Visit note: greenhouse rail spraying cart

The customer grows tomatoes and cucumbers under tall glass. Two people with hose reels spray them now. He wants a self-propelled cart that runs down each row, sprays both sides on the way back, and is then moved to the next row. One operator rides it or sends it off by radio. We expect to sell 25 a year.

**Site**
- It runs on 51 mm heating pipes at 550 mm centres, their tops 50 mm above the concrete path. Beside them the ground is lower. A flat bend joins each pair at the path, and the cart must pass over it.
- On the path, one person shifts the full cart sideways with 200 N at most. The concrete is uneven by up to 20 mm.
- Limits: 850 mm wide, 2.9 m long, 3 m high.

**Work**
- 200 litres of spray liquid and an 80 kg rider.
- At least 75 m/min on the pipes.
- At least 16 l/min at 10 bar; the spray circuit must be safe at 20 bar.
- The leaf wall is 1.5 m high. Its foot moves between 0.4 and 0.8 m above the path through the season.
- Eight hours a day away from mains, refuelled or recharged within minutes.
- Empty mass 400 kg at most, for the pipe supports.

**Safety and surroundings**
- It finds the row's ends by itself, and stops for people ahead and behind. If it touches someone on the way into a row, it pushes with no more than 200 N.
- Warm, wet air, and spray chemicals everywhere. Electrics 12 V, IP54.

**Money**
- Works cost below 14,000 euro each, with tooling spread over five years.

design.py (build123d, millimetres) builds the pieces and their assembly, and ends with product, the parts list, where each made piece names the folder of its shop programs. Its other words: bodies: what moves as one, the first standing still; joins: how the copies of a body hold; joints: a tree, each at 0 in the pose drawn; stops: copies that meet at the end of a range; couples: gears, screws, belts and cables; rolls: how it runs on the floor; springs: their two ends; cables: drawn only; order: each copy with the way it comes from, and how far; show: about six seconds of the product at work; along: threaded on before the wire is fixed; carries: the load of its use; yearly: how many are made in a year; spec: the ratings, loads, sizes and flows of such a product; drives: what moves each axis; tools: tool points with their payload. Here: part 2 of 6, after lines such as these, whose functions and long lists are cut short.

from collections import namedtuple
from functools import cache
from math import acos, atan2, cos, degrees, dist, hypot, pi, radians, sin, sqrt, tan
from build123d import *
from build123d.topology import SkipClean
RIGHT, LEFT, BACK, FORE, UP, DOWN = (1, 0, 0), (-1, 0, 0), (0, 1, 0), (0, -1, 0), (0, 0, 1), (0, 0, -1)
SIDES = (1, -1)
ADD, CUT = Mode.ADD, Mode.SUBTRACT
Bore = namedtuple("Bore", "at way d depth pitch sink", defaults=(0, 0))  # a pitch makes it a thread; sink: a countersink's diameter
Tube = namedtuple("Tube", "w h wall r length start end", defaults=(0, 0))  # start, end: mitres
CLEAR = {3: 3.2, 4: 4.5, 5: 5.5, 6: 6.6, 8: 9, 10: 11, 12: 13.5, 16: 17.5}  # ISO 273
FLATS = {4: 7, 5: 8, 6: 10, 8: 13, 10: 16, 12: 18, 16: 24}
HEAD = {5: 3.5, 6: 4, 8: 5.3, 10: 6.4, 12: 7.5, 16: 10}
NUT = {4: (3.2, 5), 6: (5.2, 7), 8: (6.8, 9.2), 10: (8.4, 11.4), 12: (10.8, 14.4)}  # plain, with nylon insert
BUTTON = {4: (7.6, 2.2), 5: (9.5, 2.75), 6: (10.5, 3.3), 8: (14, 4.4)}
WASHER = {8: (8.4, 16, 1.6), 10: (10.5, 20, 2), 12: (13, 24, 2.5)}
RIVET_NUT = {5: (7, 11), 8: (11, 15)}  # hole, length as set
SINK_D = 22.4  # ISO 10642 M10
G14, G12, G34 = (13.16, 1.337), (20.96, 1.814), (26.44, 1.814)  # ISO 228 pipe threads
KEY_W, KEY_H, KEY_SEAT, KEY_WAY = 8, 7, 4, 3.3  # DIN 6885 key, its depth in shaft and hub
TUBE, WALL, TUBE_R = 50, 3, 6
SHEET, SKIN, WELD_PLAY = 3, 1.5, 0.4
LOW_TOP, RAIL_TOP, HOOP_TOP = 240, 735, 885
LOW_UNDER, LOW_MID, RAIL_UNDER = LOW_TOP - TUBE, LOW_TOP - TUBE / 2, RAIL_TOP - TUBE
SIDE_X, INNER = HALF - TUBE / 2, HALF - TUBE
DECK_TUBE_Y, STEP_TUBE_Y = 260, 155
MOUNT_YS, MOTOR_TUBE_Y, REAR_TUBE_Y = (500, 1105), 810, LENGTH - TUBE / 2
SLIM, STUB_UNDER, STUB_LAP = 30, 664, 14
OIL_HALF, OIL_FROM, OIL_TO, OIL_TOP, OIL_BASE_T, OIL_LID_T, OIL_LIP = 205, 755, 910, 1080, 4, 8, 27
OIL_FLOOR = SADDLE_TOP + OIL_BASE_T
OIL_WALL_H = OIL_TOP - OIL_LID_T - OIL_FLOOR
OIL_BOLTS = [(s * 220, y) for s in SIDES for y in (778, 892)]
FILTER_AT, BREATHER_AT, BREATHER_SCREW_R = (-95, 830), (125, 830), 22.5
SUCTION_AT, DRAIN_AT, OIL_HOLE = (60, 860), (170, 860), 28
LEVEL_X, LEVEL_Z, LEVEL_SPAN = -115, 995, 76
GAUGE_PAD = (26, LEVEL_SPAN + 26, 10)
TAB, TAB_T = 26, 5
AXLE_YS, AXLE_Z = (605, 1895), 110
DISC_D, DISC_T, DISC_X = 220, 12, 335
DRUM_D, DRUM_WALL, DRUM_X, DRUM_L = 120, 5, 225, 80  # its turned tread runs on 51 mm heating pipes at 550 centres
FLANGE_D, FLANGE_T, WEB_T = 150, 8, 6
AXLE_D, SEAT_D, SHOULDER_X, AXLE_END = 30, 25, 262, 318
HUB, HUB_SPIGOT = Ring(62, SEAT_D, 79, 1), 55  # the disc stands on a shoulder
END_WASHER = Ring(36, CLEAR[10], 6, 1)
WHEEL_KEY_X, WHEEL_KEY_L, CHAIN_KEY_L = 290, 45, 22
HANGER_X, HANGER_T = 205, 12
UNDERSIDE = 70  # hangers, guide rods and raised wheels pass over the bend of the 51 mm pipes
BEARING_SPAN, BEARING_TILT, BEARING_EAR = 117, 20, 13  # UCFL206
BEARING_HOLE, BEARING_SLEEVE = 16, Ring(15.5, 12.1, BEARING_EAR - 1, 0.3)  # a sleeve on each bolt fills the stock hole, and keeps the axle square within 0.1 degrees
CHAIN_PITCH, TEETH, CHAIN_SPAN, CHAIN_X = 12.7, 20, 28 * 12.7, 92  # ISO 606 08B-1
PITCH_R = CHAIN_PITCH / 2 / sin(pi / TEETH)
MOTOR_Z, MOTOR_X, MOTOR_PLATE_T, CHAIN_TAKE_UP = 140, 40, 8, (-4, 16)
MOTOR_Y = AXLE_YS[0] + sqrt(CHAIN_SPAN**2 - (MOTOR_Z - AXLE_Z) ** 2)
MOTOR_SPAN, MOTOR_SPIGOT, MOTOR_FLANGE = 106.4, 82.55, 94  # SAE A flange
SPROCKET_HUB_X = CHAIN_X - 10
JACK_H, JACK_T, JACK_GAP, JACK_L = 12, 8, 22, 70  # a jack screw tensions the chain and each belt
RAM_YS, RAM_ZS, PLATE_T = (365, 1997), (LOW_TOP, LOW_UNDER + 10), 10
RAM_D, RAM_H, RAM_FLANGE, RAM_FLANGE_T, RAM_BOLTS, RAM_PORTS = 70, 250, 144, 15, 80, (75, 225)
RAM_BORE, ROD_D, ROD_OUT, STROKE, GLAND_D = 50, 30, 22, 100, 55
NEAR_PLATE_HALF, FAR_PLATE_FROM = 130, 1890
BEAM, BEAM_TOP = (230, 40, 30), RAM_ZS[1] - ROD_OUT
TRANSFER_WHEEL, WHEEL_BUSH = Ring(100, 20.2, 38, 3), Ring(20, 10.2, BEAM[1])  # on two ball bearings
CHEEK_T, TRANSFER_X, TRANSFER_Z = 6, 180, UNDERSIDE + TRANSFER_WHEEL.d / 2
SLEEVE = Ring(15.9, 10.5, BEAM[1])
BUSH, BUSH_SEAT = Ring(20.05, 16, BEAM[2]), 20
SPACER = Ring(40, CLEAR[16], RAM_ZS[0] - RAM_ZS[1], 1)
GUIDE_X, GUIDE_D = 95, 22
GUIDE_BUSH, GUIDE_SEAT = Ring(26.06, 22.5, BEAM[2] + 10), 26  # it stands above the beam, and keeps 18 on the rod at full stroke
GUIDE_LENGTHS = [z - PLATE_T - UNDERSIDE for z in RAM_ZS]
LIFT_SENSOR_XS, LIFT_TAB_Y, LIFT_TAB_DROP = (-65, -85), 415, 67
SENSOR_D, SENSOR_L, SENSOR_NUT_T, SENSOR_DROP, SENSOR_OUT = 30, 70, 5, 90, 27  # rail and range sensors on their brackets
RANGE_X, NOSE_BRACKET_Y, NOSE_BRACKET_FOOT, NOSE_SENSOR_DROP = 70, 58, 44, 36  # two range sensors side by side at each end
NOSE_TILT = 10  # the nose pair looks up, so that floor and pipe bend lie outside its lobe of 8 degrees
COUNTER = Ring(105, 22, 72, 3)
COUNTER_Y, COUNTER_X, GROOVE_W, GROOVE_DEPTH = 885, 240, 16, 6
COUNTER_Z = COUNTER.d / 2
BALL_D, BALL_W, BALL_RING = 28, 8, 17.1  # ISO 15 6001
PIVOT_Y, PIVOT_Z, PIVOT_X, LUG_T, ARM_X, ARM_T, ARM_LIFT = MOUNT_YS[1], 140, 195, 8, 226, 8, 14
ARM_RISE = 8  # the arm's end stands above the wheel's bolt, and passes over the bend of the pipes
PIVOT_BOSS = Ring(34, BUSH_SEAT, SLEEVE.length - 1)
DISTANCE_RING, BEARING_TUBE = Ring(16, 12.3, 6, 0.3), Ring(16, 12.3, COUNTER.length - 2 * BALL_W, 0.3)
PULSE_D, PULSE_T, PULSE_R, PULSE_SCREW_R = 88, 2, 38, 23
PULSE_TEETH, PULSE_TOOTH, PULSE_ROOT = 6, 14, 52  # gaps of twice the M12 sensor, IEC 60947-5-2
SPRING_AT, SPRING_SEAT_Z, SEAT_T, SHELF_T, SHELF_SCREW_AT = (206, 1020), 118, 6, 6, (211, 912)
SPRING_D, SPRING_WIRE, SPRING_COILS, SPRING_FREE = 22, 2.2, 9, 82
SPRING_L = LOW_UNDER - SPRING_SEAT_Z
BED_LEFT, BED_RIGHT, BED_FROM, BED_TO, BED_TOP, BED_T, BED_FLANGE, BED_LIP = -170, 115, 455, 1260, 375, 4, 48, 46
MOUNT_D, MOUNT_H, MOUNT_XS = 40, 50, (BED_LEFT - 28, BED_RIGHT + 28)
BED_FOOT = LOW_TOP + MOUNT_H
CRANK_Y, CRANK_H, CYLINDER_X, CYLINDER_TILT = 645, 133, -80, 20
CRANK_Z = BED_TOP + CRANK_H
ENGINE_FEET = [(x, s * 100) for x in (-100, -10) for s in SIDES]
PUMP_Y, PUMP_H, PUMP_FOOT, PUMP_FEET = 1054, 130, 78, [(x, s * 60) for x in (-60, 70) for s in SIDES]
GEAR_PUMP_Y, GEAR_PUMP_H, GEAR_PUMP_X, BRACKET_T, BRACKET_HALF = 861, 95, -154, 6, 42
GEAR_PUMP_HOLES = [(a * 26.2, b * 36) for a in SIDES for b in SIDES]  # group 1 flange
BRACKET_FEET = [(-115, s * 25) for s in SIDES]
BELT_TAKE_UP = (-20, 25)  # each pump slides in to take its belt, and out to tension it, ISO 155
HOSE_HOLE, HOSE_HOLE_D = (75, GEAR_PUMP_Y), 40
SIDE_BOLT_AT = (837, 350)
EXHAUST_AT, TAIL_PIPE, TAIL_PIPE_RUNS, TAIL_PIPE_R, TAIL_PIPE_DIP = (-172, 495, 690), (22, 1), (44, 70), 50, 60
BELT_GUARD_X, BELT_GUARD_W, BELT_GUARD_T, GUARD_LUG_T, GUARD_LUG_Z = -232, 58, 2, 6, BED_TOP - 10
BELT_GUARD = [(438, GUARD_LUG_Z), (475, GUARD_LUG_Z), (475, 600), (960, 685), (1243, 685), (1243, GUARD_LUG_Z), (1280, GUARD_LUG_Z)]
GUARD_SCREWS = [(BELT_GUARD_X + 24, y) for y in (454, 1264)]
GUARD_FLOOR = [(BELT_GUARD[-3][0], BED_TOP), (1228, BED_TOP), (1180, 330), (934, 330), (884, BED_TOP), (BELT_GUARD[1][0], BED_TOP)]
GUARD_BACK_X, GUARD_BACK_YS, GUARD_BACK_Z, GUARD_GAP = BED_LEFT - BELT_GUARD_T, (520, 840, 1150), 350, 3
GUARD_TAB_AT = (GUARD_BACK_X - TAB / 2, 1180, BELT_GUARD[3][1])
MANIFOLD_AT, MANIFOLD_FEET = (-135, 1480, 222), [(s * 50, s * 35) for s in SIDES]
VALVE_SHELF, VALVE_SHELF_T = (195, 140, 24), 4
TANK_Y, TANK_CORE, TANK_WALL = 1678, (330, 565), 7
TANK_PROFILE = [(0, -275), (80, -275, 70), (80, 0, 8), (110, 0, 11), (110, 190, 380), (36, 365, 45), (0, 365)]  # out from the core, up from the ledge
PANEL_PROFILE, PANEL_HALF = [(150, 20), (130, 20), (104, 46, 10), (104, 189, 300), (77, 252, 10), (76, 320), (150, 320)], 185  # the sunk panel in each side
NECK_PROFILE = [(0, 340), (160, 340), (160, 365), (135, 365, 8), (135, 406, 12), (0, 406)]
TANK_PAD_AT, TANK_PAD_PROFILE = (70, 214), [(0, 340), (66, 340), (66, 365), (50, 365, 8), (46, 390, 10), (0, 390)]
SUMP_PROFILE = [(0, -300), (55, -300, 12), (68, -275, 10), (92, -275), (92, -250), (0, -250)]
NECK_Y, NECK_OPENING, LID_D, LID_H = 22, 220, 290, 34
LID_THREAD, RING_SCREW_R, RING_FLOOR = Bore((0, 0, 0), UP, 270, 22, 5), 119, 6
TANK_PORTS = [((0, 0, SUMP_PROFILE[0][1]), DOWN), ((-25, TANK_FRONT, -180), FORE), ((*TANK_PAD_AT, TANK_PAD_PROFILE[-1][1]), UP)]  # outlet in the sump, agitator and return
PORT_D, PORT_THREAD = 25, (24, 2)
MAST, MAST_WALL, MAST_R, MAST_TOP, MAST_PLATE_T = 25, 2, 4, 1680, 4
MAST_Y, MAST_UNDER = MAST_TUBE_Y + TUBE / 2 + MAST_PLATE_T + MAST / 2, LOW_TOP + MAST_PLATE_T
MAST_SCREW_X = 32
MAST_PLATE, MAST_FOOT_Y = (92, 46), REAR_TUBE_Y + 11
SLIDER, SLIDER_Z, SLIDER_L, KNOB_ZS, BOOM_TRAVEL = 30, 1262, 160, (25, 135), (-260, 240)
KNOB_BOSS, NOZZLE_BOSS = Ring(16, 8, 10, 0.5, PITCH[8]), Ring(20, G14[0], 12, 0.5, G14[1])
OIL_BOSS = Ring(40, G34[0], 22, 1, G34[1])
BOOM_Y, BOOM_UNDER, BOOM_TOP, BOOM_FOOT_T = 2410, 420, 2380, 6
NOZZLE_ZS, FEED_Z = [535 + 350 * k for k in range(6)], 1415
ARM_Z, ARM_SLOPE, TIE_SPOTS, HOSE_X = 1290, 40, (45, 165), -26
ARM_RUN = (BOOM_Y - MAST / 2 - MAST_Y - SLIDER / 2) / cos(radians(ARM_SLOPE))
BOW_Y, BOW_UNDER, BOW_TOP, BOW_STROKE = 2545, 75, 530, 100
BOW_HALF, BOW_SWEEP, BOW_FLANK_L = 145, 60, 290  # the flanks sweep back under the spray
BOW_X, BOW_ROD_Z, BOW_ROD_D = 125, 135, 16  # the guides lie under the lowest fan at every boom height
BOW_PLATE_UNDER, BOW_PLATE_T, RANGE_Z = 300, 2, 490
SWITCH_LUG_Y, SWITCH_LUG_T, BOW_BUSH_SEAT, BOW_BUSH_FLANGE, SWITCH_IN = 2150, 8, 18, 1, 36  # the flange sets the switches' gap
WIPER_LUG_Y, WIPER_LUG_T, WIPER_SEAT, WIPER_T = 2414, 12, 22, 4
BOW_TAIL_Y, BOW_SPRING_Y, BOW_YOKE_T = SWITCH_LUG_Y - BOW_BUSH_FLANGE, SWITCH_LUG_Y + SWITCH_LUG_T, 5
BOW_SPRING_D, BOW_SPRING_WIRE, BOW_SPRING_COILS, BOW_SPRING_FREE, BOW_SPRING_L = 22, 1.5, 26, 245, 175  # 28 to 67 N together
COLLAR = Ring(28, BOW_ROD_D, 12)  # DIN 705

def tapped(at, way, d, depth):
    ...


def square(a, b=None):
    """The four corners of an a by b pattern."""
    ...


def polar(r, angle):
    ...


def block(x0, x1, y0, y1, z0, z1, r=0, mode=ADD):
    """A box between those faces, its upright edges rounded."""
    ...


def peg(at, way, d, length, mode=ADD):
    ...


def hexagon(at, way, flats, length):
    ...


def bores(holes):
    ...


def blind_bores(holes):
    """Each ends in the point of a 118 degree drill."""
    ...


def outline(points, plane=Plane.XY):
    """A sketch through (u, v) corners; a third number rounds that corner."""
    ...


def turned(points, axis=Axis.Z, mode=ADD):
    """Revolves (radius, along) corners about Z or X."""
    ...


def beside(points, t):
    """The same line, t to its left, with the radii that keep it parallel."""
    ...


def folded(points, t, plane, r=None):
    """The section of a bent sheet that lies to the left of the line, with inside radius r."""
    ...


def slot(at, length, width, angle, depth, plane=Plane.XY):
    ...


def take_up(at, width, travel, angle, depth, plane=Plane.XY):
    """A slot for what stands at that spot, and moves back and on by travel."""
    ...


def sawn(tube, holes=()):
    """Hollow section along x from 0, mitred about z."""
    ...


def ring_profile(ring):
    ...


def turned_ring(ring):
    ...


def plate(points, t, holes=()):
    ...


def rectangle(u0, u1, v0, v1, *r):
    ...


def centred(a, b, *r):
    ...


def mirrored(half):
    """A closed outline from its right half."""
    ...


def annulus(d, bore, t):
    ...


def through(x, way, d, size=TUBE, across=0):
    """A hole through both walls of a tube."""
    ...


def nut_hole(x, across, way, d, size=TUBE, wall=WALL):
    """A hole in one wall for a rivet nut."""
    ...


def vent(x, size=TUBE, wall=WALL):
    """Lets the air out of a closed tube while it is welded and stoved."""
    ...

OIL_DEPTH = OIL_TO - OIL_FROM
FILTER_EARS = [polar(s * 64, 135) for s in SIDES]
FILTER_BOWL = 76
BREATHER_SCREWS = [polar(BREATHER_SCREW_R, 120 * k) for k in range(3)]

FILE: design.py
OIL_LID_THREADS = [*(tapped((FILTER_AT[0] + u, FILTER_AT[1] - OIL_FROM + v, OIL_LID_T), DOWN, 8, OIL_LID_T) for u, v in FILTER_EARS),
                   *(tapped((BREATHER_AT[0] + u, BREATHER_AT[1] - OIL_FROM + v, OIL_LID_T), DOWN, 4, OIL_LID_T) for u, v in BREATHER_SCREWS)]
LEVEL_THREADS = [Bore((0, s * LEVEL_SPAN / 2, GAUGE_PAD[2]), DOWN, 10, GAUGE_PAD[2], 1) for s in SIDES]


def make_oil_tank_shell():
    with BuildPart() as piece:
        extrude(folded(mirrored([(-OIL_HALF, OIL_DEPTH), (-OIL_HALF, 0)]), SHEET, Plane.XY), OIL_WALL_H)
        bores(Bore((LEVEL_X, 0, LEVEL_Z - OIL_FLOOR + s * LEVEL_SPAN / 2), BACK, CLEAR[10], SHEET) for s in SIDES)
    return piece.part


def make_gauge_pad():
    """Welded oil-tight inside the wall, it takes the level gauge's hollow bolts."""
    return plate(centred(*GAUGE_PAD[:2], 5), GAUGE_PAD[2], LEVEL_THREADS)


def make_oil_tank_back():
    return plate(rectangle(SHEET - OIL_HALF, OIL_HALF - SHEET, 0, OIL_WALL_H), SHEET)


def make_oil_baffle():
    """Parts the returning oil from the suction side."""
    width = OIL_DEPTH - 2 * SHEET - 2
    return plate([(20, 0), (width - 20, 0), (width, 20), (width, 170), (0, 170), (0, 20)], SHEET)


def make_oil_tank_base():
    holes = [Bore((x, y - OIL_FROM, 0), UP, CLEAR[10], OIL_BASE_T) for x, y in OIL_BOLTS] + [Bore((x, y - OIL_FROM, 0), UP, OIL_HOLE, OIL_BASE_T) for x, y in (SUCTION_AT, DRAIN_AT)]
    return plate(rectangle(-OIL_HALF - OIL_LIP, OIL_HALF + OIL_LIP, -4, OIL_DEPTH + 4, 4), OIL_BASE_T, holes)


def make_oil_tank_lid():
    mouths = [Bore((x, y - OIL_FROM, 0), UP, d, OIL_LID_T) for (x, y), d in ((FILTER_AT, FILTER_BOWL + 2), (BREATHER_AT, OIL_HOLE))]
    return plate(mirrored([(OIL_HALF, 0, 2 * SHEET), (OIL_HALF, OIL_DEPTH)]), OIL_LID_T, mouths + OIL_LID_THREADS)


def make_oil_boss():
    return turned_ring(OIL_BOSS)


# ---------------------------------------------------------------- axles and wheels
BEARING_EARS = [polar(s * BEARING_SPAN / 2, BEARING_TILT) for s in SIDES]
HANGER_THREADS = [tapped((u, v, HANGER_T), DOWN, 12, HANGER_T) for u, v in BEARING_EARS]
HANGER_UNDER, SPIGOT_L = UNDERSIDE - AXLE_Z, SHOULDER_X + HUB.length - DISC_X
AXLE_THREADS = [tapped((s * AXLE_END, 0, 0), (-s, 0, 0), 10, 24) for s in SIDES]
AXLE_KEYS = [(-WHEEL_KEY_X, WHEEL_KEY_L, SEAT_D), (SPROCKET_HUB_X, CHAIN_KEY_L, AXLE_D), (WHEEL_KEY_X, WHEEL_KEY_L, SEAT_D)]
SEAT_PLAY, AXLE_DRILL = 0.05, 32  # 0.03 of the play is left after plating


def hanger(top):
    """A bearing plate about its axle, slotted so that the axle goes in from below."""
    gap = AXLE_D / 2 + 3
    return plate([(-70, HANGER_UNDER, 12), (-gap, HANGER_UNDER), (-gap, gap, gap - 1), (gap, gap, gap - 1), (gap, HANGER_UNDER), *top], HANGER_T, HANGER_THREADS)


def make_near_hanger():
    front, back, top = MOUNT_YS[0] + TUBE / 2 - AXLE_YS[0], MOTOR_TUBE_Y - TUBE / 2 - AXLE_YS[0], LOW_TOP - AXLE_Z
    return hanger([(70, HANGER_UNDER, 12), (back, top - TUBE), (back, top), (front, top), (front, top - TUBE)])


def make_far_hanger():
    top = LOW_UNDER - AXLE_Z
    return hanger([(69, HANGER_UNDER, 12), (69, top), (FAR_PLATE_FROM - AXLE_YS[1], top), (-70, 10, 20)])


def make_bearing_sleeve():
    return turned_ring(BEARING_SLEEVE)


def make_axle():
    seat, bar = (SEAT_D - SEAT_PLAY) / 2, AXLE_D / 2
    half = [(0, AXLE_END), (seat - 1, AXLE_END), (seat, AXLE_END - 1), (seat, SHOULDER_X), (bar - 0.5, SHOULDER_X), (bar, SHOULDER_X - 0.5)]
    with BuildPart() as piece:
        turned(half + [(r, -x) for r, x in half[::-1]], Axis.X)
        for x, length, d in AXLE_KEYS:
            slot((x, 0), length, KEY_W, 0, KEY_H, Plane.XY.offset(d / 2 - KEY_SEAT))
        blind_bores([Bore(hole.at, hole.way, hole.d - hole.pitch, AXLE_DRILL) for hole in AXLE_THREADS])
        bores(AXLE_THREADS)
    return piece.part


def make_wheel_hub():
    """Reamed and broached in the welded wheel, which is held by its tread."""
    r, s, e, h = HUB.d / 2, HUB_SPIGOT / 2, HUB.edge, HUB.length
    with BuildPart() as piece:
        turned([(r - e, 0), (r, e), (r, h - SPIGOT_L - e), (r - e, h - SPIGOT_L), (s, h - SPIGOT_L), (s, h - e), (s - e, h), *ring_profile(HUB)[4:]])
        block(0, HUB.bore / 2 + KEY_WAY, -KEY_W / 2, KEY_W / 2, 0, HUB.length, mode=CUT)
    return piece.part


def make_wheel_drum():
    return annulus(DRUM_D, DRUM_D - 2 * DRUM_WALL, DRUM_L)


def make_wheel_web():
    return annulus(DRUM_D - 2 * DRUM_WALL - WELD_PLAY, HUB.d + WELD_PLAY, WEB_T)


def make_wheel_flange():
    return annulus(FLANGE_D, HUB.d + WELD_PLAY, FLANGE_T)


def make_wheel_disc():
    return annulus(DISC_D, HUB_SPIGOT + WELD_PLAY, DISC_T)


def make_end_washer():
    r, b, e, h = END_WASHER.d / 2, END_WASHER.bore / 2, END_WASHER.edge, END_WASHER.length
    with BuildPart() as piece:
        turned([(b, 0), (r - e, 0), (r, e), (r, h - e), (r - e, h), (SINK_D / 2, h), (b, h - SINK_D / 2 + b)])
    return piece.part


def make_motor_plate():
    """The motor slides along the chain to tension it."""
    front, back, top = MOTOR_TUBE_Y + TUBE / 2 - MOTOR_Y, MOUNT_YS[1] - TUBE / 2 - MOTOR_Y, LOW_TOP - TUBE_R - MOTOR_Z
    with BuildPart() as piece:
        extrude(outline([(-80, UNDERSIDE - MOTOR_Z, 15), (80, UNDERSIDE - MOTOR_Z, 15), (back, top - 44), (back, top), (front, top), (front, top - 44)]), MOTOR_PLATE_T)
        take_up((0, 0), MOTOR_SPIGOT + 0.5, CHAIN_TAKE_UP, 0, MOTOR_PLATE_T)
        for s in SIDES:
            take_up((0, s * MOTOR_SPAN / 2), CLEAR[12], CHAIN_TAKE_UP, 0, MOTOR_PLATE_T)
    return piece.part


JACK_THREADS = [tapped((0, 0, JACK_T), DOWN, 8, JACK_T)]


def make_jack_lug():
    """About its screw."""
    return plate(mirrored([(12, -JACK_H), (12, 12, 6)]), JACK_T, JACK_THREADS)


def make_sensor_bracket():
    """Holds a rail sensor over the left pipe."""
    with BuildPart() as piece:
        extrude(folded([(0, 0), (0, -SENSOR_DROP), (-SENSOR_OUT - 23, -SENSOR_DROP)], SHEET, Plane.XZ), 22, both=True)
        peg((-SENSOR_OUT, 0, -SENSOR_DROP), DOWN, SENSOR_D + 0.5, SHEET, CUT)
    return piece.part


NOSE_SEAT = Plane((0, *polar(NOSE_SENSOR_DROP, -90 - NOSE_TILT)), x_dir=RIGHT, z_dir=(0, *polar(1, -NOSE_TILT)))


def make_nose_bracket():
    """About its bend; it holds two range sensors behind the nose bar."""
    rim = SENSOR_D / 2 + 9
    with BuildPart() as piece:
        extrude(folded([polar(NOSE_SENSOR_DROP + rim, -90 - NOSE_TILT), (0, 0), (-NOSE_BRACKET_FOOT, 0)], SHEET, Plane.YZ), RANGE_X + rim, both=True)
        bores(Bore(NOSE_SEAT.from_local_coords((s * RANGE_X, 0)), -NOSE_SEAT.z_dir, SENSOR_D + 0.5, SHEET) for s in SIDES)
    return piece.part


def make_valve_shelf():
    """A channel that stands in from the left rail, about the foot of the manifold."""
    length, width, height = VALVE_SHELF
    rail = -INNER - MANIFOLD_AT[0]
    with BuildPart() as piece:
        extrude(folded(mirrored([(width / 2, -height), (width / 2, 0)]), VALVE_SHELF_T, Plane.YZ.offset(rail)), length)
        bores(Bore((x, y, 0), DOWN, CLEAR[8], VALVE_SHELF_T) for x, y in MANIFOLD_FEET)
    return piece.part


# ---------------------------------------------------------------- lifts
NEAR_PLATE_HOLES = [tapped((u, v, 0), DOWN, 10, PLATE_T) for u, v in square(RAM_BOLTS)] + [Bore((GUIDE_X, 0, 0), DOWN, CLEAR[10], PLATE_T, sink=SINK_D)]
FAR_PLATE_HOLES = NEAR_PLATE_HOLES + [Bore((LIFT_SENSOR_XS[1], 0, 0), DOWN, 12, PLATE_T, 1)]
LIFT_TAB_THREADS = [Bore((0, -LIFT_TAB_DROP, 0), UP, 12, TAB_T, 1)]
BEAM_HOLES = [Bore((0, 0, 0), DOWN, CLEAR[16], BEAM[2]), Bore((GUIDE_X, 0, 0), DOWN, GUIDE_SEAT, BEAM[2])]
GUIDE_THREAD, GUIDE_DRILL, TOMMY = tapped((0, 0, 0), DOWN, 10, 24), 32, Bore((GUIDE_D / 2, 0, -50), LEFT, 6, GUIDE_D)


def ram_plate(half, front, back, holes):
    with BuildPart() as piece:
        block(-half, half, front, back, -PLATE_T, 0)
        bores([Bore((0, 0, 0), DOWN, GLAND_D + 0.5, PLATE_T), *holes])
    return piece.part


def make_near_ram_plate():
    return ram_plate(NEAR_PLATE_HALF, DECK_TUBE_Y + TUBE / 2 - RAM_YS[0], MOUNT_YS[0] - TUBE / 2 - RAM_YS[0], NEAR_PLATE_HOLES)


def make_far_ram_plate():
    return ram_plate(INNER, FAR_PLATE_FROM - RAM_YS[1], REAR_TUBE_Y - TUBE / 2 - RAM_YS[1], FAR_PLATE_HOLES)


def make_sensor_tab():
    return plate([(-15, 0), (-15, -LIFT_TAB_DROP - 15, 8), (15, -LIFT_TAB_DROP - 15, 8), (15, 0)], TAB_T, LIFT_TAB_THREADS)


def make_carrier_beam():
    with BuildPart() as piece:
        block(-BEAM[0] / 2, BEAM[0] / 2, -BEAM[1] / 2, BEAM[1] / 2, -BEAM[2], 0)
        bores(BEAM_HOLES)
    return piece.part


def make_carrier_cheek():
    """About the wheel's axle; it laps the beam's end."""
    top, lap = BEAM_TOP - 5 - TRANSFER_Z, BEAM[0] / 2 - 25 - TRANSFER_X
    return plate([(lap, top), (lap, top - 25), (-10, -20, 15), (22, -20, 15), (22, 20, 20), (-30, top, 20)], CHEEK_T, [Bore((0, 0, 0), UP, CLEAR[10], CHEEK_T)])


def guide_rod(length):
    """Bright bar that keeps a carrier from swivelling; a tommy bar holds it while its screw is tightened."""
    r, hole = GUIDE_D / 2, GUIDE_THREAD
    with BuildPart() as piece:
        turned([(0, 0), (r - 0.3, 0), (r, -0.3), (r, 1 - length), (r - 1, -length), (0, -length)])
        blind_bores([Bore(hole.at, hole.way, hole.d - hole.pitch, GUIDE_DRILL)])
        bores([hole, TOMMY])
    return piece.part


def make_near_guide_rod():
    return guide_rod(GUIDE_LENGTHS[0])


def make_far_guide_rod():
    return guide_rod(GUIDE_LENGTHS[1])


def make_arm_bush():
    return turned_ring(BUSH)


def make_guide_bush():
    return turned_ring(GUIDE_BUSH)


def make_rod_spacer():
    return turned_ring(SPACER)


def make_pivot_sleeve():
    return turned_ring(SLEEVE)


# ---------------------------------------------------------------- measuring wheel
ARM_END = (COUNTER_Y - PIVOT_Y, COUNTER_Z - PIVOT_Z)
ARM_ANGLE = degrees(atan2(-ARM_END[1], -ARM_END[0]))
PULSE_SENSOR = tuple(map(sum, zip(ARM_END, polar(PULSE_R, ARM_ANGLE))))
ARM_THREADS = [Bore((*PULSE_SENSOR, 0), UP, 12, ARM_T, 1)]
PULSE_SCREWS = [polar(PULSE_SCREW_R, 90 + 120 * k) for k in range(3)]
SHELF_THREADS = [tapped((SHELF_SCREW_AT[0] - SPRING_AT[0], SHELF_SCREW_AT[1] - SPRING_AT[1], SHELF_T), DOWN, 5, SHELF_T)]
PULSE_PILOTS = [Bore((u, v, 0), UP, 2.7, 14) for u, v in PULSE_SCREWS]
BALL_SEAT, SEAT_DEPTH = BALL_D - 0.1, BALL_W + 0.2  # the acetal grows on hot pipes


def make_arm_shelf():
    front, back = MOTOR_TUBE_Y + TUBE / 2 - SPRING_AT[1], MOUNT_YS[1] - TUBE / 2 - SPRING_AT[1]
    return plate(rectangle(135 - SPRING_AT[0], INNER - SPRING_AT[0], front, back), SHELF_T, [Bore((0, 0, 0), UP, CLEAR[8], SHELF_T), *SHELF_THREADS])


def make_pivot_lug():
    top = LOW_UNDER - PIVOT_Z
    return plate([(-19, top), (-19, -19, 15), (19, -19, 15), (19, top)], LUG_T, [Bore((0, 0, 0), UP, CLEAR[10], LUG_T)])


def make_measuring_arm():
    """About its pivot."""
    with BuildPart() as piece:
        with BuildSketch():
            SlotCenterPoint((ARM_END[0] / 2, (ARM_END[1] + ARM_RISE) / 2), (0, 0), 48)
        extrude(amount=ARM_T)
        bores([Bore((0, 0, 0), UP, PIVOT_BOSS.d + WELD_PLAY, ARM_T), Bore((*ARM_END, 0), UP, 12.3, ARM_T), *ARM_THREADS])
    return piece.part


def make_pivot_boss():
    return turned_ring(PIVOT_BOSS)


def make_spring_seat():
    with BuildPart() as piece:
        block(-17, ARM_X - SPRING_AT[0], -20, 20, -SEAT_T, 0)
        slot((0, 1), 20, 9.5, 90, -SEAT_T)
    return piece.part


def make_arm_spring():
    return annulus(SPRING_D, SPRING_D - 2 * SPRING_WIRE, SPRING_L)


def make_measuring_wheel():
    r, b, e, h = COUNTER.d / 2, COUNTER.bore / 2, COUNTER.edge, COUNTER.length
    half = [(b, SEAT_DEPTH), (BALL_SEAT / 2, SEAT_DEPTH), (BALL_SEAT / 2, 0.5), (BALL_SEAT / 2 + 0.5, 0), (r - e, 0), (r, e), (r, (h - GROOVE_W) / 2), (r - GROOVE_DEPTH, (h - GROOVE_W) / 2)]
    with BuildPart() as piece:
        turned(half + [(u, h - v) for u, v in half[::-1]])
        blind_bores(PULSE_PILOTS)
    return piece.part


def make_pulse_disc():
    with BuildPart() as piece:
        with BuildSketch():
            Circle(PULSE_ROOT / 2)
            with PolarLocations(PULSE_D / 4, PULSE_TEETH, 90):
                RectangleRounded(PULSE_D / 2, PULSE_TOOTH, 2)
            Circle(BALL_D / 2 + 2, mode=CUT)
            with Locations(PULSE_SCREWS):
                Circle(2, mode=CUT)
        extrude(amount=PULSE_T)
    return piece.part


def make_distance_ring():
    return turned_ring(DISTANCE_RING)


def make_bearing_tube():
    return turned_ring(BEARING_TUBE)


# ---------------------------------------------------------------- subframe of the power unit
LUG_THREADS = [tapped((0, 0, 0), DOWN, 6, GUARD_LUG_T)]
BED_INSIDE = BED_RIGHT - BED_LEFT - 2 * BED_T


def make_subframe():
    """A top-hat channel; heights count from the floor, y from its front."""
    flange = BED_FOOT + BED_T
    line = [(BED_RIGHT + BED_FLANGE, flange), (BED_RIGHT, flange), (BED_RIGHT, BED_TOP), (BED_LEFT, BED_TOP), (BED_LEFT, flange), (BED_LEFT - BED_FLANGE, flange)]
    top = Plane((0, -BED_FROM, BED_TOP))
    with BuildPart() as piece:
        extrude(folded(line, BED_T, Plane.XZ, r=5), BED_FROM - BED_TO)
        bores(Bore((x, y - BED_FROM, BED_FOOT), UP, CLEAR[10], BED_T) for x in MOUNT_XS for y in MOUNT_YS)
        bores(Bore((x, CRANK_Y + y - BED_FROM, BED_TOP), DOWN, CLEAR[10], BED_T) for x, y in ENGINE_FEET)
        peg((HOSE_HOLE[0], HOSE_HOLE[1] - BED_FROM, BED_TOP), DOWN, HOSE_HOLE_D, BED_T, CUT)
        peg((BED_RIGHT, SIDE_BOLT_AT[0] - BED_FROM, SIDE_BOLT_AT[1]), LEFT, CLEAR[10], BED_T, CUT)
        bores(Bore((BED_LEFT, y - BED_FROM, GUARD_BACK_Z), RIGHT, CLEAR[6], BED_T) for y in GUARD_BACK_YS)
        for x, y in PUMP_FEET:  # the slots tension the belts
            take_up((x, PUMP_Y + y), CLEAR[8], BELT_TAKE_UP, 90, -BED_T, top)
        x, y = BRACKET_FEET[0]
        take_up((x, GEAR_PUMP_Y), CLEAR[8], (BELT_TAKE_UP[0] - y, BELT_TAKE_UP[1] + y), 90, -BED_T, top)
    return piece.part


def make_subframe_end():
    return plate(mirrored([(BED_INSIDE / 2, -BED_LIP), (BED_INSIDE / 2, -BED_T, 6)]), BED_T)


def make_guard_lug():
    with BuildPart() as piece:
        block(BELT_GUARD_X - GUARD_SCREWS[0][0], BED_LEFT - GUARD_SCREWS[0][0], -24, 24, -GUARD_LUG_T, 0)
        bores(LUG_THREADS)
    return piece.part


def make_guard_rim():
    with BuildPart() as piece:
        extrude(folded(BELT_GUARD, BELT_GUARD_T, Plane.YZ, r=3), BELT_GUARD_W)
        for x, y in GUARD_SCREWS:
            slot((x - BELT_GUARD_X, y), 12, 7, 90, BELT_GUARD_T, Plane.XY.offset(GUARD_LUG_Z))
        peg((GUARD_TAB_AT[0] - BELT_GUARD_X, *GUARD_TAB_AT[1:]), UP, CLEAR[6], BELT_GUARD_T, CUT)
    return piece.part


def make_guard_plate():
    back, *floor, front = GUARD_FLOOR
    return plate([front, *((*p, 3) for p in BELT_GUARD[2:-2]), back, *((y, z, 3 if z < BED_TOP else 5) for y, z in floor)], BELT_GUARD_T)


def make_guard_floor():
    """Shuts the guard from below."""
    with BuildPart() as piece:
        extrude(folded(GUARD_FLOOR, BELT_GUARD_T, Plane.YZ, r=3), BELT_GUARD_W)
    return piece.part


def make_guard_back():
    """Shuts the guard toward the engine: only the engine's and oil pump's pulley hubs and the spray pump's shaft pass."""
    (front, low), knee, (back, top) = BELT_GUARD[2:-2]
    front, back, under = front + GUARD_GAP + 1, back - GUARD_GAP - 1, GUARD_BACK_Z - 12
    holes = [Bore((CRANK_Y, CRANK_Z, 0), UP, 47 + 2 * GUARD_GAP, BELT_GUARD_T), *(Bore((y, GUARD_BACK_Z, 0), UP, CLEAR[6], BELT_GUARD_T) for y in GUARD_BACK_YS)]
    with BuildPart() as piece:
        extrude(outline([(front, under, 5), (back, under, 5), (back, top, 5), (*knee, 5), (front, low, 5)]), BELT_GUARD_T)
        bores(holes)
        for y, h, d in ((GEAR_PUMP_Y, GEAR_PUMP_H, 37), (PUMP_Y, PUMP_H, 25)):
            take_up((y, BED_TOP + h), d + 2 * GUARD_GAP, BELT_TAKE_UP, 0, BELT_GUARD_T)
    return piece.part


TAIL_PIPE_HOLE = Bore((-9, 0, TAIL_PIPE[0] / 2), DOWN, 3.6, TAIL_PIPE[1] + 0.5)


def make_tail_pipe():
    """Leads the exhaust under the left angle and down, clear of the paint and of hands."""
    d, wall = TAIL_PIPE
    bend = TAIL_PIPE_R * tan(radians(TAIL_PIPE_DIP / 2))
    knee = Vector(-TAIL_PIPE_RUNS[0] - bend, 0, 0)
    u, v = polar(TAIL_PIPE_RUNS[1] + bend, 180 + TAIL_PIPE_DIP)
    with BuildPart() as piece:
        with BuildLine() as path:
            FilletPolyline((0, 0, 0), knee, knee + Vector(u, 0, v), radius=TAIL_PIPE_R)
        with BuildSketch(Plane.YZ):
            Circle(d / 2)
            Circle(d / 2 - wall, mode=CUT)
        sweep(path=path.wire())
        bores([TAIL_PIPE_HOLE])
    return piece.part


def make_pump_bracket():
    """About the foot of the gear pump's flange."""
    with BuildPart() as piece:
        extrude(folded([(-BRACKET_T, GEAR_PUMP_H + 50), (-BRACKET_T, 0), (60, 0)], BRACKET_T, Plane.XZ, r=8), BRACKET_HALF, both=True)
        peg((0, 0, GEAR_PUMP_H), LEFT, 25.8, BRACKET_T, CUT)
        bores(Bore((0, u, GEAR_PUMP_H + v), LEFT, 7, BRACKET_T) for u, v in GEAR_PUMP_HOLES)
        bores(Bore((x - GEAR_PUMP_X, y, 0), UP, CLEAR[8], BRACKET_T) for x, y in BRACKET_FEET)
    return piece.part


# ---------------------------------------------------------------- spray tank, about the middle of its ledge
def tank_body(wall=0):
    """The tank's skin, or what lies that far inside it: one profile, run round a rectangle."""
    profile = beside(TANK_PROFILE, wall)
    a, b = TANK_CORE[0] / 2, TANK_CORE[1] / 2
    with BuildPart() as piece:
        block(-a, a, -b, b, profile[0][1], profile[-1][1])
        for (x, y), angle, side in (((a, b), 0, 2 * b), ((-a, b), 90, 2 * a), ((-a, -b), 180, 2 * b), ((a, -b), 270, 2 * a)):
            section = outline(profile, Plane((x, y, 0), x_dir=polar(1, angle), z_dir=polar(1, angle - 90)))
            extrude(section, side)
            revolve(section, Axis((x, y, 0), UP), 90)
        for (x, y), boss in (((0, NECK_Y), NECK_PROFILE), (TANK_PAD_AT, TANK_PAD_PROFILE), ((0, 0), SUMP_PROFILE)):
            revolve(outline(beside(boss, wall), Plane((x, y, 0), x_dir=RIGHT, z_dir=FORE)), Axis((x, y, 0), UP))
        for s in SIDES:
            ends = [outline(beside(PANEL_PROFILE, wall), Plane((s * a, end * s * PANEL_HALF, 0), x_dir=(s, 0, 0), z_dir=(0, -s, 0))) for end in SIDES]
            extrude(ends[0], 2 * PANEL_HALF, mode=CUT)
            for end, section in zip(SIDES, ends):
                revolve(section, Axis((s * (a + PANEL_PROFILE[0][0]), end * s * PANEL_HALF, 0), (0, 0, -end)), 90, mode=CUT)
    return piece.part


TANK_HOLES = [Bore(at, tuple(-Vector(way)), PORT_D, TANK_WALL) for at, way in TANK_PORTS]
NECK_TOP, RING_SCREWS = NECK_PROFILE[-1][1], [polar(RING_SCREW_R, 60 * k) for k in range(6)]
RING_PILOTS = [Bore((u, NECK_Y + v, NECK_TOP), DOWN, 2.7, TANK_WALL) for u, v in RING_SCREWS]


def make_spray_tank():
    with BuildPart() as piece:
        add(tank_body())
        add(tank_body(TANK_WALL), mode=CUT)
        bores([Bore((0, NECK_Y, NECK_TOP), DOWN, NECK_OPENING, TANK_WALL), *TANK_HOLES, *RING_PILOTS])
    return piece.part


# ---------------------------------------------------------------- mast and boom
def boom_tube(size, length, start=0, end=0):
    return Tube(size, size, MAST_WALL, MAST_R, length, start, end)


STOP_HEAD = 8.5  # ISO 4762 M5
STOP_ZS = (SLIDER_Z + BOOM_TRAVEL[0] - STOP_HEAD / 2, SLIDER_Z + SLIDER_L + BOOM_TRAVEL[1] + STOP_HEAD / 2)  # on the post's back
MAST_POST = boom_tube(MAST, MAST_TOP - MAST_UNDER), [nut_hole(z - MAST_UNDER, 0, BACK, 5, MAST, MAST_WALL) for z in STOP_ZS]
BOOM_SLEEVE = boom_tube(SLIDER, SLIDER_L), [hole for z in KNOB_ZS for hole in (Bore((z, 0, -SLIDER / 2), UP, CLEAR[8], MAST_WALL), Bore((z, -SLIDER / 2, 0), BACK, 7, MAST_WALL))]
BOOM_ARM = boom_tube(MAST, ARM_RUN, -ARM_SLOPE, -ARM_SLOPE), []

BOOM_PIPE = boom_tube(MAST, BOOM_TOP - BOOM_UNDER), [*(through(z - BOOM_UNDER, UP, 8, MAST) for z in NOZZLE_ZS), Bore((FEED_Z - BOOM_UNDER, -MAST / 2, 0), BACK, 10, MAST_WALL)]


def make_mast_post():
    return sawn(*MAST_POST)


def make_mast_plate():
    """One under the post and one on its front; the middle hole vents the post."""
    holes = [Bore((s * MAST_SCREW_X, 0, 0), UP, CLEAR[10], MAST_PLATE_T) for s in SIDES] + [Bore((0, 0, 0), UP, 8, MAST_PLATE_T)]
    return plate(centred(*MAST_PLATE, 5), MAST_PLATE_T, holes)


def make_boom_sleeve():
    return sawn(*BOOM_SLEEVE)


def make_boom_arm():
    return sawn(*BOOM_ARM)


def make_boom_pipe():
    return sawn(*BOOM_PIPE)


def make_boom_cap():
    return plate(rectangle(-MAST / 2, MAST / 2, -MAST / 2, MAST / 2, MAST_R), SKIN)


BOOM_DRAIN = [Bore((0, 0, 0), UP, G14[0], BOOM_FOOT_T, G14[1])]


def make_boom_foot():
    """Takes the cock that drains and flushes the boom."""
    return plate(centred(MAST, MAST, MAST_R), BOOM_FOOT_T, BOOM_DRAIN)


def make_knob_boss():
    return turned_ring(KNOB_BOSS)


def make_nozzle_boss():
    return turned_ring(NOZZLE_BOSS)


# ---------------------------------------------------------------- bumper bow
SWITCH_LUG_SEATS, WIPER_LUG_SEATS = ([Bore((0, 0, t), DOWN, d, t)] for d, t in ((BOW_BUSH_SEAT, SWITCH_LUG_T), (WIPER_SEAT, WIPER_LUG_T)))
SWITCH_THREADS = [Bore((-SWITCH_IN, 0, SWITCH_LUG_T), DOWN, 12, SWITCH_LUG_T, 1)]
BOW_LUG_TOP, BOW_LUG_R = (SLIM / 2 - 4, LOW_UNDER - SLIM - BOW_ROD_Z), 20
BOW_ROD_L, BOW_ROD_DRILL = BOW_Y + MAST / 2 - MAST_WALL - BOW_TAIL_Y, 26
BOW_ROD_THREADS = [tapped((0, 0, 0), UP, 8, 20), tapped((0, 0, BOW_ROD_L), DOWN, 8, 20)]
BOW_BAR = boom_tube(MAST, 2 * BOW_HALF, -BOW_SWEEP / 2, BOW_SWEEP / 2), [vent(BOW_HALF, MAST, MAST_WALL)]
BOW_FLANK = boom_tube(MAST, BOW_FLANK_L, -BOW_SWEEP / 2), []
BOW_POST = boom_tube(MAST, BOW_TOP - BOW_UNDER - MAST), [Bore((BOW_ROD_Z - BOW_UNDER - MAST, 0, s * MAST / 2), (0, 0, -s), d, MAST_WALL) for s, d in zip(SIDES, (BOW_ROD_D + 0.5, CLEAR[8]))]


def make_bow_bar():
    return sawn(*BOW_BAR)


def make_bow_flank():
    return sawn(*BOW_FLANK)


def make_bow_post():
    """The rod passes through its back wall, and is screwed against its front wall."""
    return sawn(*BOW_POST)


def make_bow_plate():
    """Shields the boom's foot and holds two range sensors; heights count from the floor."""
    return plate(rectangle(-BOW_X, BOW_X, BOW_PLATE_UNDER, BOW_TOP - 5, 5), BOW_PLATE_T, [Bore((s * RANGE_X, RANGE_Z, 0), UP, SENSOR_D + 0.5, BOW_PLATE_T) for s in SIDES])


def make_bow_yoke():
    """Joins the rods' tails: it stops the bow at rest, and is the switches' target."""
    return plate(centred(2 * BOW_X + SLIM, SLIM, 5), BOW_YOKE_T, [Bore((s * BOW_X, 0, 0), UP, CLEAR[8], BOW_YOKE_T) for s in SIDES])


def make_switch_lug():
    """About its rod; it seats the spring, and its ear holds a switch."""
    (u, v), r, ear = BOW_LUG_TOP, BOW_LUG_R, -SWITCH_IN - 14
    return plate([(-u, v), (u, v), (r, 10), (r, -r, 15), (ear, -r, 12), (ear, 14, 12), (-r, 14)], SWITCH_LUG_T, SWITCH_LUG_SEATS + SWITCH_THREADS)


def make_wiper_lug():
    """About its rod."""
    return plate(mirrored([BOW_LUG_TOP, (BOW_LUG_R, 10), (BOW_LUG_R, -BOW_LUG_R, 15)]), WIPER_LUG_T, WIPER_LUG_SEATS)


def make_bow_rod():
    r = BOW_ROD_D / 2
    with BuildPart() as piece:
        turned([(0, 0), (r - 0.5, 0), (r, 0.5), (r, BOW_ROD_L - 0.5), (r - 0.5, BOW_ROD_L), (0, BOW_ROD_L)])
        blind_bores([Bore(hole.at, hole.way, hole.d - hole.pitch, BOW_ROD_DRILL) for hole in BOW_ROD_THREADS])
        bores(BOW_ROD_THREADS)
    return piece.part


def make_bow_spring():
    return annulus(BOW_SPRING_D, BOW_SPRING_D - 2 * BOW_SPRING_WIRE, BOW_SPRING_L)


# ---------------------------------------------------------------- bought: fasteners
RIVET_SHANK = 5


def shank(d, length):
    turned([(0, 0), (0, -length), (d / 2 - 0.6, -length), (d / 2, 0.6 - length), (d / 2, 0)])


def chamfered_hex(d, height):
    flats = FLATS[d]
    hexagon((0, 0, 0), UP, flats, height)
    turned([(0, 0), (flats / 2, 0), (flats * 0.6, flats * 0.08), (flats * 0.6, height - flats * 0.08), (flats / 2, height), (0, height)], mode=Mode.INTERSECT)


def key_socket(flats, top, depth):
    with BuildSketch(Plane.XY.offset(top)) as section:
        RegularPolygon(flats / 2, 6, major_radius=False)
    extrude(section.sketch, -depth, mode=CUT)


@cache
def make_bolt(d, length):
    with BuildPart() as piece:
        chamfered_hex(d, HEAD[d])
        shank(d, length)
    return piece.part


@cache
def make_nut(d, locking=True):
    plain, tall = NUT[d]
    with BuildPart() as piece:
        chamfered_hex(d, plain)
        if locking:
            turned([(0, plain), (FLATS[d] * 0.47, plain), (FLATS[d] * 0.4, tall), (0, tall)])
        peg((0, 0, 0), UP, d, tall, CUT)
    return piece.part


@cache
def make_button_screw(d, length):
    across, height = BUTTON[d]
    with BuildPart() as piece:
        turned([(0, 0), (across / 2, 0), (across / 2, height * 0.15), (across * 0.45, height * 0.42), (across * 0.2, height), (0, height)])
        shank(d, length)
        key_socket(d * 0.6, height, height * 0.6)
    return piece.part


@cache
def make_cap_screw(d, across, length):
    with BuildPart() as piece:
        peg((0, 0, 0), UP, across, d)
        shank(d, length)
        key_socket(d * 0.8, d, d * 0.55)
    return piece.part


@cache
def make_pan_screw(d, across, height, length):
    with BuildPart() as piece:
        turned([(0, 0), (across / 2, 0), (across / 2, height * 0.5), (across * 0.3, height), (0, height)])
        shank(d, length)
    return piece.part


def make_sunk_screw(length):
    with BuildPart() as piece:
        turned([(0, 0), (5, -SINK_D / 2 + 5), (SINK_D / 2, 0)])
        shank(10, length)
        key_socket(6, 0, 4.4)
    return piece.part


@cache
def make_set_screw(length):
    with BuildPart() as piece:
        shank(6, length)
        key_socket(3, 0, length * 0.4)
    return piece.part


@cache
def make_washer(d):
    bore, across, t = WASHER[d]
    return annulus(across, bore, t)


@cache
def make_rivet_nut(d):
    """As set, with its bulge behind the wall; its thin rim is drawn flush."""
    hole, length = RIVET_NUT[d]
    with BuildPart() as piece:
        turned([(d / 2 + 0.3, 0), (hole / 2, 0), (hole / 2, -WALL), (hole / 2 + 1, -WALL), (hole / 2 + 1, -RIVET_SHANK), (hole / 2, -RIVET_SHANK), (hole / 2, -length),
                (d / 2, -length), (d / 2, -RIVET_SHANK), (d / 2 + 0.3, -RIVET_SHANK)])
    return piece.part


def make_thin_nut(d, flats, t):
    with BuildPart() as piece:
        hexagon((0, 0, 0), UP, flats, t)
        peg((0, 0, 0), UP, d, t, CUT)
    return piece.part


def make_key(length):
    with BuildPart() as piece:
        with BuildSketch():
            SlotOverall(length, KEY_W)
        extrude(amount=KEY_H)
    return piece.part


# ---------------------------------------------------------------- bought: running gear
def oval_flange(span, boss, ear, z0, z1):
    """A two-bolt flange along x."""
    lean = degrees(acos((boss - ear) / span))
    u, v = polar(boss / 2, lean)
    p, q = polar(ear / 2, lean)
    with BuildSketch(Plane.XY.offset(z0)) as shape:
        Circle(boss / 2)
        with Locations((span / 2, 0), (-span / 2, 0)):
            Circle(ear / 2)
        Polygon(*mirrored([(u, -v), (span / 2 + p, -q), (span / 2 + p, q), (u, v)]), align=None)
    extrude(shape.sketch, z1 - z0)


INSERT_D, INSERT_SCREW_Z = 44, 35.5
INSERT_THREADS = [tapped((0, INSERT_D / 2, INSERT_SCREW_Z), FORE, 6, (INSERT_D - AXLE_D) / 2)]


def make_bearing_housing():
    with BuildPart() as piece:
        oval_flange(BEARING_SPAN, 80, 31, 0, BEARING_EAR)
        turned([(0, 0), (39, 0), (39, 24), (33, 31), (0, 31)])
        bores([Bore((0, 0, 0), UP, INSERT_D + 0.1, 31), *(Bore((s * BEARING_SPAN / 2, 0, 0), UP, BEARING_HOLE, BEARING_EAR) for s in SIDES)])
    return piece.part


def make_bearing_insert():
    """Only one of its two set screws is drawn."""
    with BuildPart() as piece:
        turned(rectangle(AXLE_D / 2, INSERT_D / 2, 2, 40))
        bores([hole._replace(depth=INSERT_D / 2) for hole in INSERT_THREADS])
    return piece.part


MOTOR_PORTS, MOTOR_PLUG = [(s * 18, 52, -110) for s in SIDES], (-66, 0, -85)


def make_drive_motor():
    with BuildPart() as piece:
        oval_flange(MOTOR_SPAN, MOTOR_FLANGE, 26, -14, 0)
        peg((0, 0, 6), DOWN, MOTOR_SPIGOT, 6)
        peg((0, 0, 0), DOWN, 80, 60)
        block(-45, 45, -45, 45, -150, -60, r=18)
        for at in MOTOR_PORTS:
            hexagon((at[0], 40, at[2]), BACK, 27, 12)
        peg(MOTOR_PLUG, RIGHT, 14, 30)  # speed sensor
        bores([Bore((0, 0, 6), DOWN, 25.1, 60), *(Bore((s * MOTOR_SPAN / 2, 0, 0), DOWN, CLEAR[12], 14) for s in SIDES)])
    return piece.part


def keyed_shaft(d, z0, z1, key0, key1):
    """A shaft along z with its key toward +x."""
    with BuildPart() as piece:
        turned([(0, z0), (d / 2, z0), (d / 2, z1 - 1), (d / 2 - 1, z1), (0, z1)])
        block(0, d / 2 + key_size(d)[1] - 0.3, -key_size(d)[0] / 2, key_size(d)[0] / 2, key0, key1)
    return piece.part


def key_size(d):
    return (KEY_W, KEY_WAY) if d > 20 else (5, 2.3)


def make_motor_shaft():
    return keyed_shaft(25, -54, CHAIN_X - MOTOR_X + 4, SPROCKET_HUB_X - MOTOR_X - 11, SPROCKET_HUB_X - MOTOR_X + 11)


def hub_thread(bore, z):
    return [tapped((-bore / 2 - 10.5, 0, z), RIGHT, 6, 10.5)]


def keyed_bore(bore, z0, z1, screw_z):
    width, depth = key_size(bore)
    peg((0, 0, z0), UP, bore, z1 - z0, CUT)
    block(0, bore / 2 + depth, -width / 2, width / 2, z0, z1, mode=CUT)
    peg((0, 0, screw_z), LEFT, 6, bore / 2 + 14, CUT)


CHAIN_PLATE, CHAIN_INSIDE, CHAIN_ROLLER, SPROCKET_SCREW_Z = 11.8, 7.75, 8.5, -14


def make_sprocket(bore):
    with BuildPart() as piece:
        with BuildSketch(Plane.XY.offset(-3.6)):
            Circle(PITCH_R + 2.5)
            with PolarLocations(PITCH_R + 3, TEETH):
                SlotOverall(CHAIN_ROLLER + 6.2, CHAIN_ROLLER + 0.2, mode=CUT)
        extrude(amount=7.2)
        peg((0, 0, -6), UP, 2 * PITCH_R - CHAIN_PLATE, 12)
        peg((0, 0, -22), UP, bore + 22, 22)
        keyed_bore(bore, -22, 6, SPROCKET_SCREW_Z)
    return piece.part


def make_chain():
    """Its rollers are left out where it wraps the sprockets."""
    with BuildPart() as piece:
        with BuildSketch(Plane.XY.offset(CHAIN_INSIDE / 2), Plane.XY.offset(-CHAIN_INSIDE / 2 - 2)), Locations((CHAIN_SPAN / 2, 0)):
            SlotCenterToCenter(CHAIN_SPAN, 2 * PITCH_R + CHAIN_PLATE)
            SlotCenterToCenter(CHAIN_SPAN, 2 * PITCH_R - CHAIN_PLATE, mode=CUT)
        extrude(amount=2)
        with Locations([(k * CHAIN_PITCH, s * PITCH_R, 0) for k in range(3, round(CHAIN_SPAN / CHAIN_PITCH) - 2) for s in SIDES]):
            Cylinder(CHAIN_ROLLER / 2, CHAIN_INSIDE)
            Cylinder(2.2, 16)
    return piece.part


PISTON_H, BARREL_FLOOR, PORT_OUT = 40, 85, RAM_D / 2 + 12
RAM_THREADS = [Bore((0, PORT_OUT, z), FORE, G14[0], 12, G14[1]) for z in RAM_PORTS]
ROD_THREADS = [tapped((0, 0, -ROD_OUT), UP, 16, 35)]


def make_ram_barrel():
    with BuildPart() as piece:
        turned([(0, -PLATE_T), (GLAND_D / 2, -PLATE_T), (GLAND_D / 2, 0), (RAM_FLANGE / 2, 0), (RAM_FLANGE / 2, RAM_FLANGE_T), (RAM_D / 2, RAM_FLANGE_T, 5),
                (RAM_D / 2, RAM_H - 20), (RAM_D / 2 + 2, RAM_H - 18), (RAM_D / 2 + 2, RAM_H, 3), (0, RAM_H)])
        for hole in RAM_THREADS:
            peg(hole.at, FORE, 24, 18)
        bores([Bore((0, 0, -PLATE_T), UP, ROD_D + 0.1, BARREL_FLOOR + PLATE_T), Bore((0, 0, BARREL_FLOOR), UP, RAM_BORE, STROKE + PISTON_H), *RAM_THREADS])
        bores(Bore((u, v, 0), UP, CLEAR[10], RAM_FLANGE_T) for u, v in square(RAM_BOLTS))
    return piece.part


def make_ram_rod():
    with BuildPart() as piece:
        peg((0, 0, -ROD_OUT), UP, ROD_D, ROD_OUT + BARREL_FLOOR + STROKE)
        peg((0, 0, BARREL_FLOOR + STROKE), UP, RAM_BORE - 0.1, PISTON_H)
        bores(ROD_THREADS)
    return piece.part


ELBOW_Z, ELBOW_OUT = 22, 30


def make_hose_elbow(bore):
    with BuildPart() as piece:
        peg((0, 0, 0), DOWN, G14[0], 10)
        hexagon((0, 0, 0), UP, 19, 8)
        peg((0, 0, 0), UP, 15, ELBOW_Z + 8)
        peg((0, 0, ELBOW_Z), RIGHT, 13, ELBOW_OUT)
        hexagon((ELBOW_OUT - 14, 0, ELBOW_Z), RIGHT, 17, 14)
        bores([Bore((0, 0, -10), UP, bore, ELBOW_Z + 15), Bore((0, 0, ELBOW_Z), RIGHT, bore - 0.5, ELBOW_OUT)])
    return piece.part


ADAPTER_L = 22


def make_hose_adapter():
    with BuildPart() as piece:
        peg((0, 0, 0), DOWN, G14[0], 10)
        hexagon((0, 0, 0), UP, 19, 8)
        peg((0, 0, 0), UP, 13, ADAPTER_L)
        hexagon((0, 0, ADAPTER_L), DOWN, 17, 11)
        peg((0, 0, -10), UP, 5.5, ADAPTER_L + 10, CUT)
    return piece.part


def make_transfer_wheel():
    """The seal of a ball bearing shows in each side."""
    r, b, e, h = TRANSFER_WHEEL.d / 2, TRANSFER_WHEEL.bore / 2, TRANSFER_WHEEL.edge, TRANSFER_WHEEL.length
    half = [(b, 1), (20, 1), (20, 0), (26, 0), (28, 9), (38, 9), (40, 0), (r, 0, e)]
    with BuildPart() as piece:
        turned(half + [(u, h - v, *corner) for u, v, *corner in half[::-1]])
    return piece.part


def make_wheel_bush():
    """The inner rings of a transfer wheel's bearings, with their distance tube."""
    return turned_ring(WHEEL_BUSH)


def make_bow_bush():
    r, b = BOW_BUSH_SEAT / 2 + 0.025, BOW_ROD_D / 2 + 0.075
    with BuildPart() as piece:
        turned([(b, -SWITCH_LUG_T), (r, -SWITCH_LUG_T), (r, 0), (12, 0), (12, BOW_BUSH_FLANGE), (b, BOW_BUSH_FLANGE)])
    return piece.part


def make_front_bush():
    return annulus(WIPER_SEAT + 0.05, BOW_ROD_D + 0.15, WIPER_LUG_T - WIPER_T)


def make_bow_wiper():
    """Its lip faces out, and presses on the rod."""
    r, b = WIPER_SEAT / 2 + 0.025, BOW_ROD_D / 2
    with BuildPart() as piece:
        turned([(b + 0.5, 0), (r, 0), (r, WIPER_T), (b + 1.5, WIPER_T), (b + 0.5, WIPER_T + 2), (b - 0.2, WIPER_T + 2), (b + 0.5, WIPER_T - 1)])
    return piece.part


COLLAR_THREADS = [tapped((0, -COLLAR.d / 2, COLLAR.length / 2), BACK, 6, (COLLAR.d - COLLAR.bore) / 2)]


def make_bow_collar():
    with BuildPart() as piece:
        turned(ring_profile(COLLAR))
        bores([hole._replace(depth=COLLAR.d / 2) for hole in COLLAR_THREADS])
    return piece.part


def make_sensor(d, length):
    with BuildPart() as piece:
        peg((0, 0, 0), UP, d, length - 6)
        peg((0, 0, 0), UP, d - 3, length)
    return piece.part


# ---------------------------------------------------------------- bought: engine, x as in the cart, y and z from the crankshaft
CYLINDER = Plane((CYLINDER_X, 0, 0), x_dir=RIGHT, z_dir=(0, *polar(1, 180 - CYLINDER_TILT)))
PTO_X, SHAFT_END_X, HEAD_END, FOOT_T, SHROUD_X, STARTER_X = -145, -218, 222, 20, (10, 125), 178
TANK_SEAT = 147
STARTER_STUD = (-20, 160, 35)
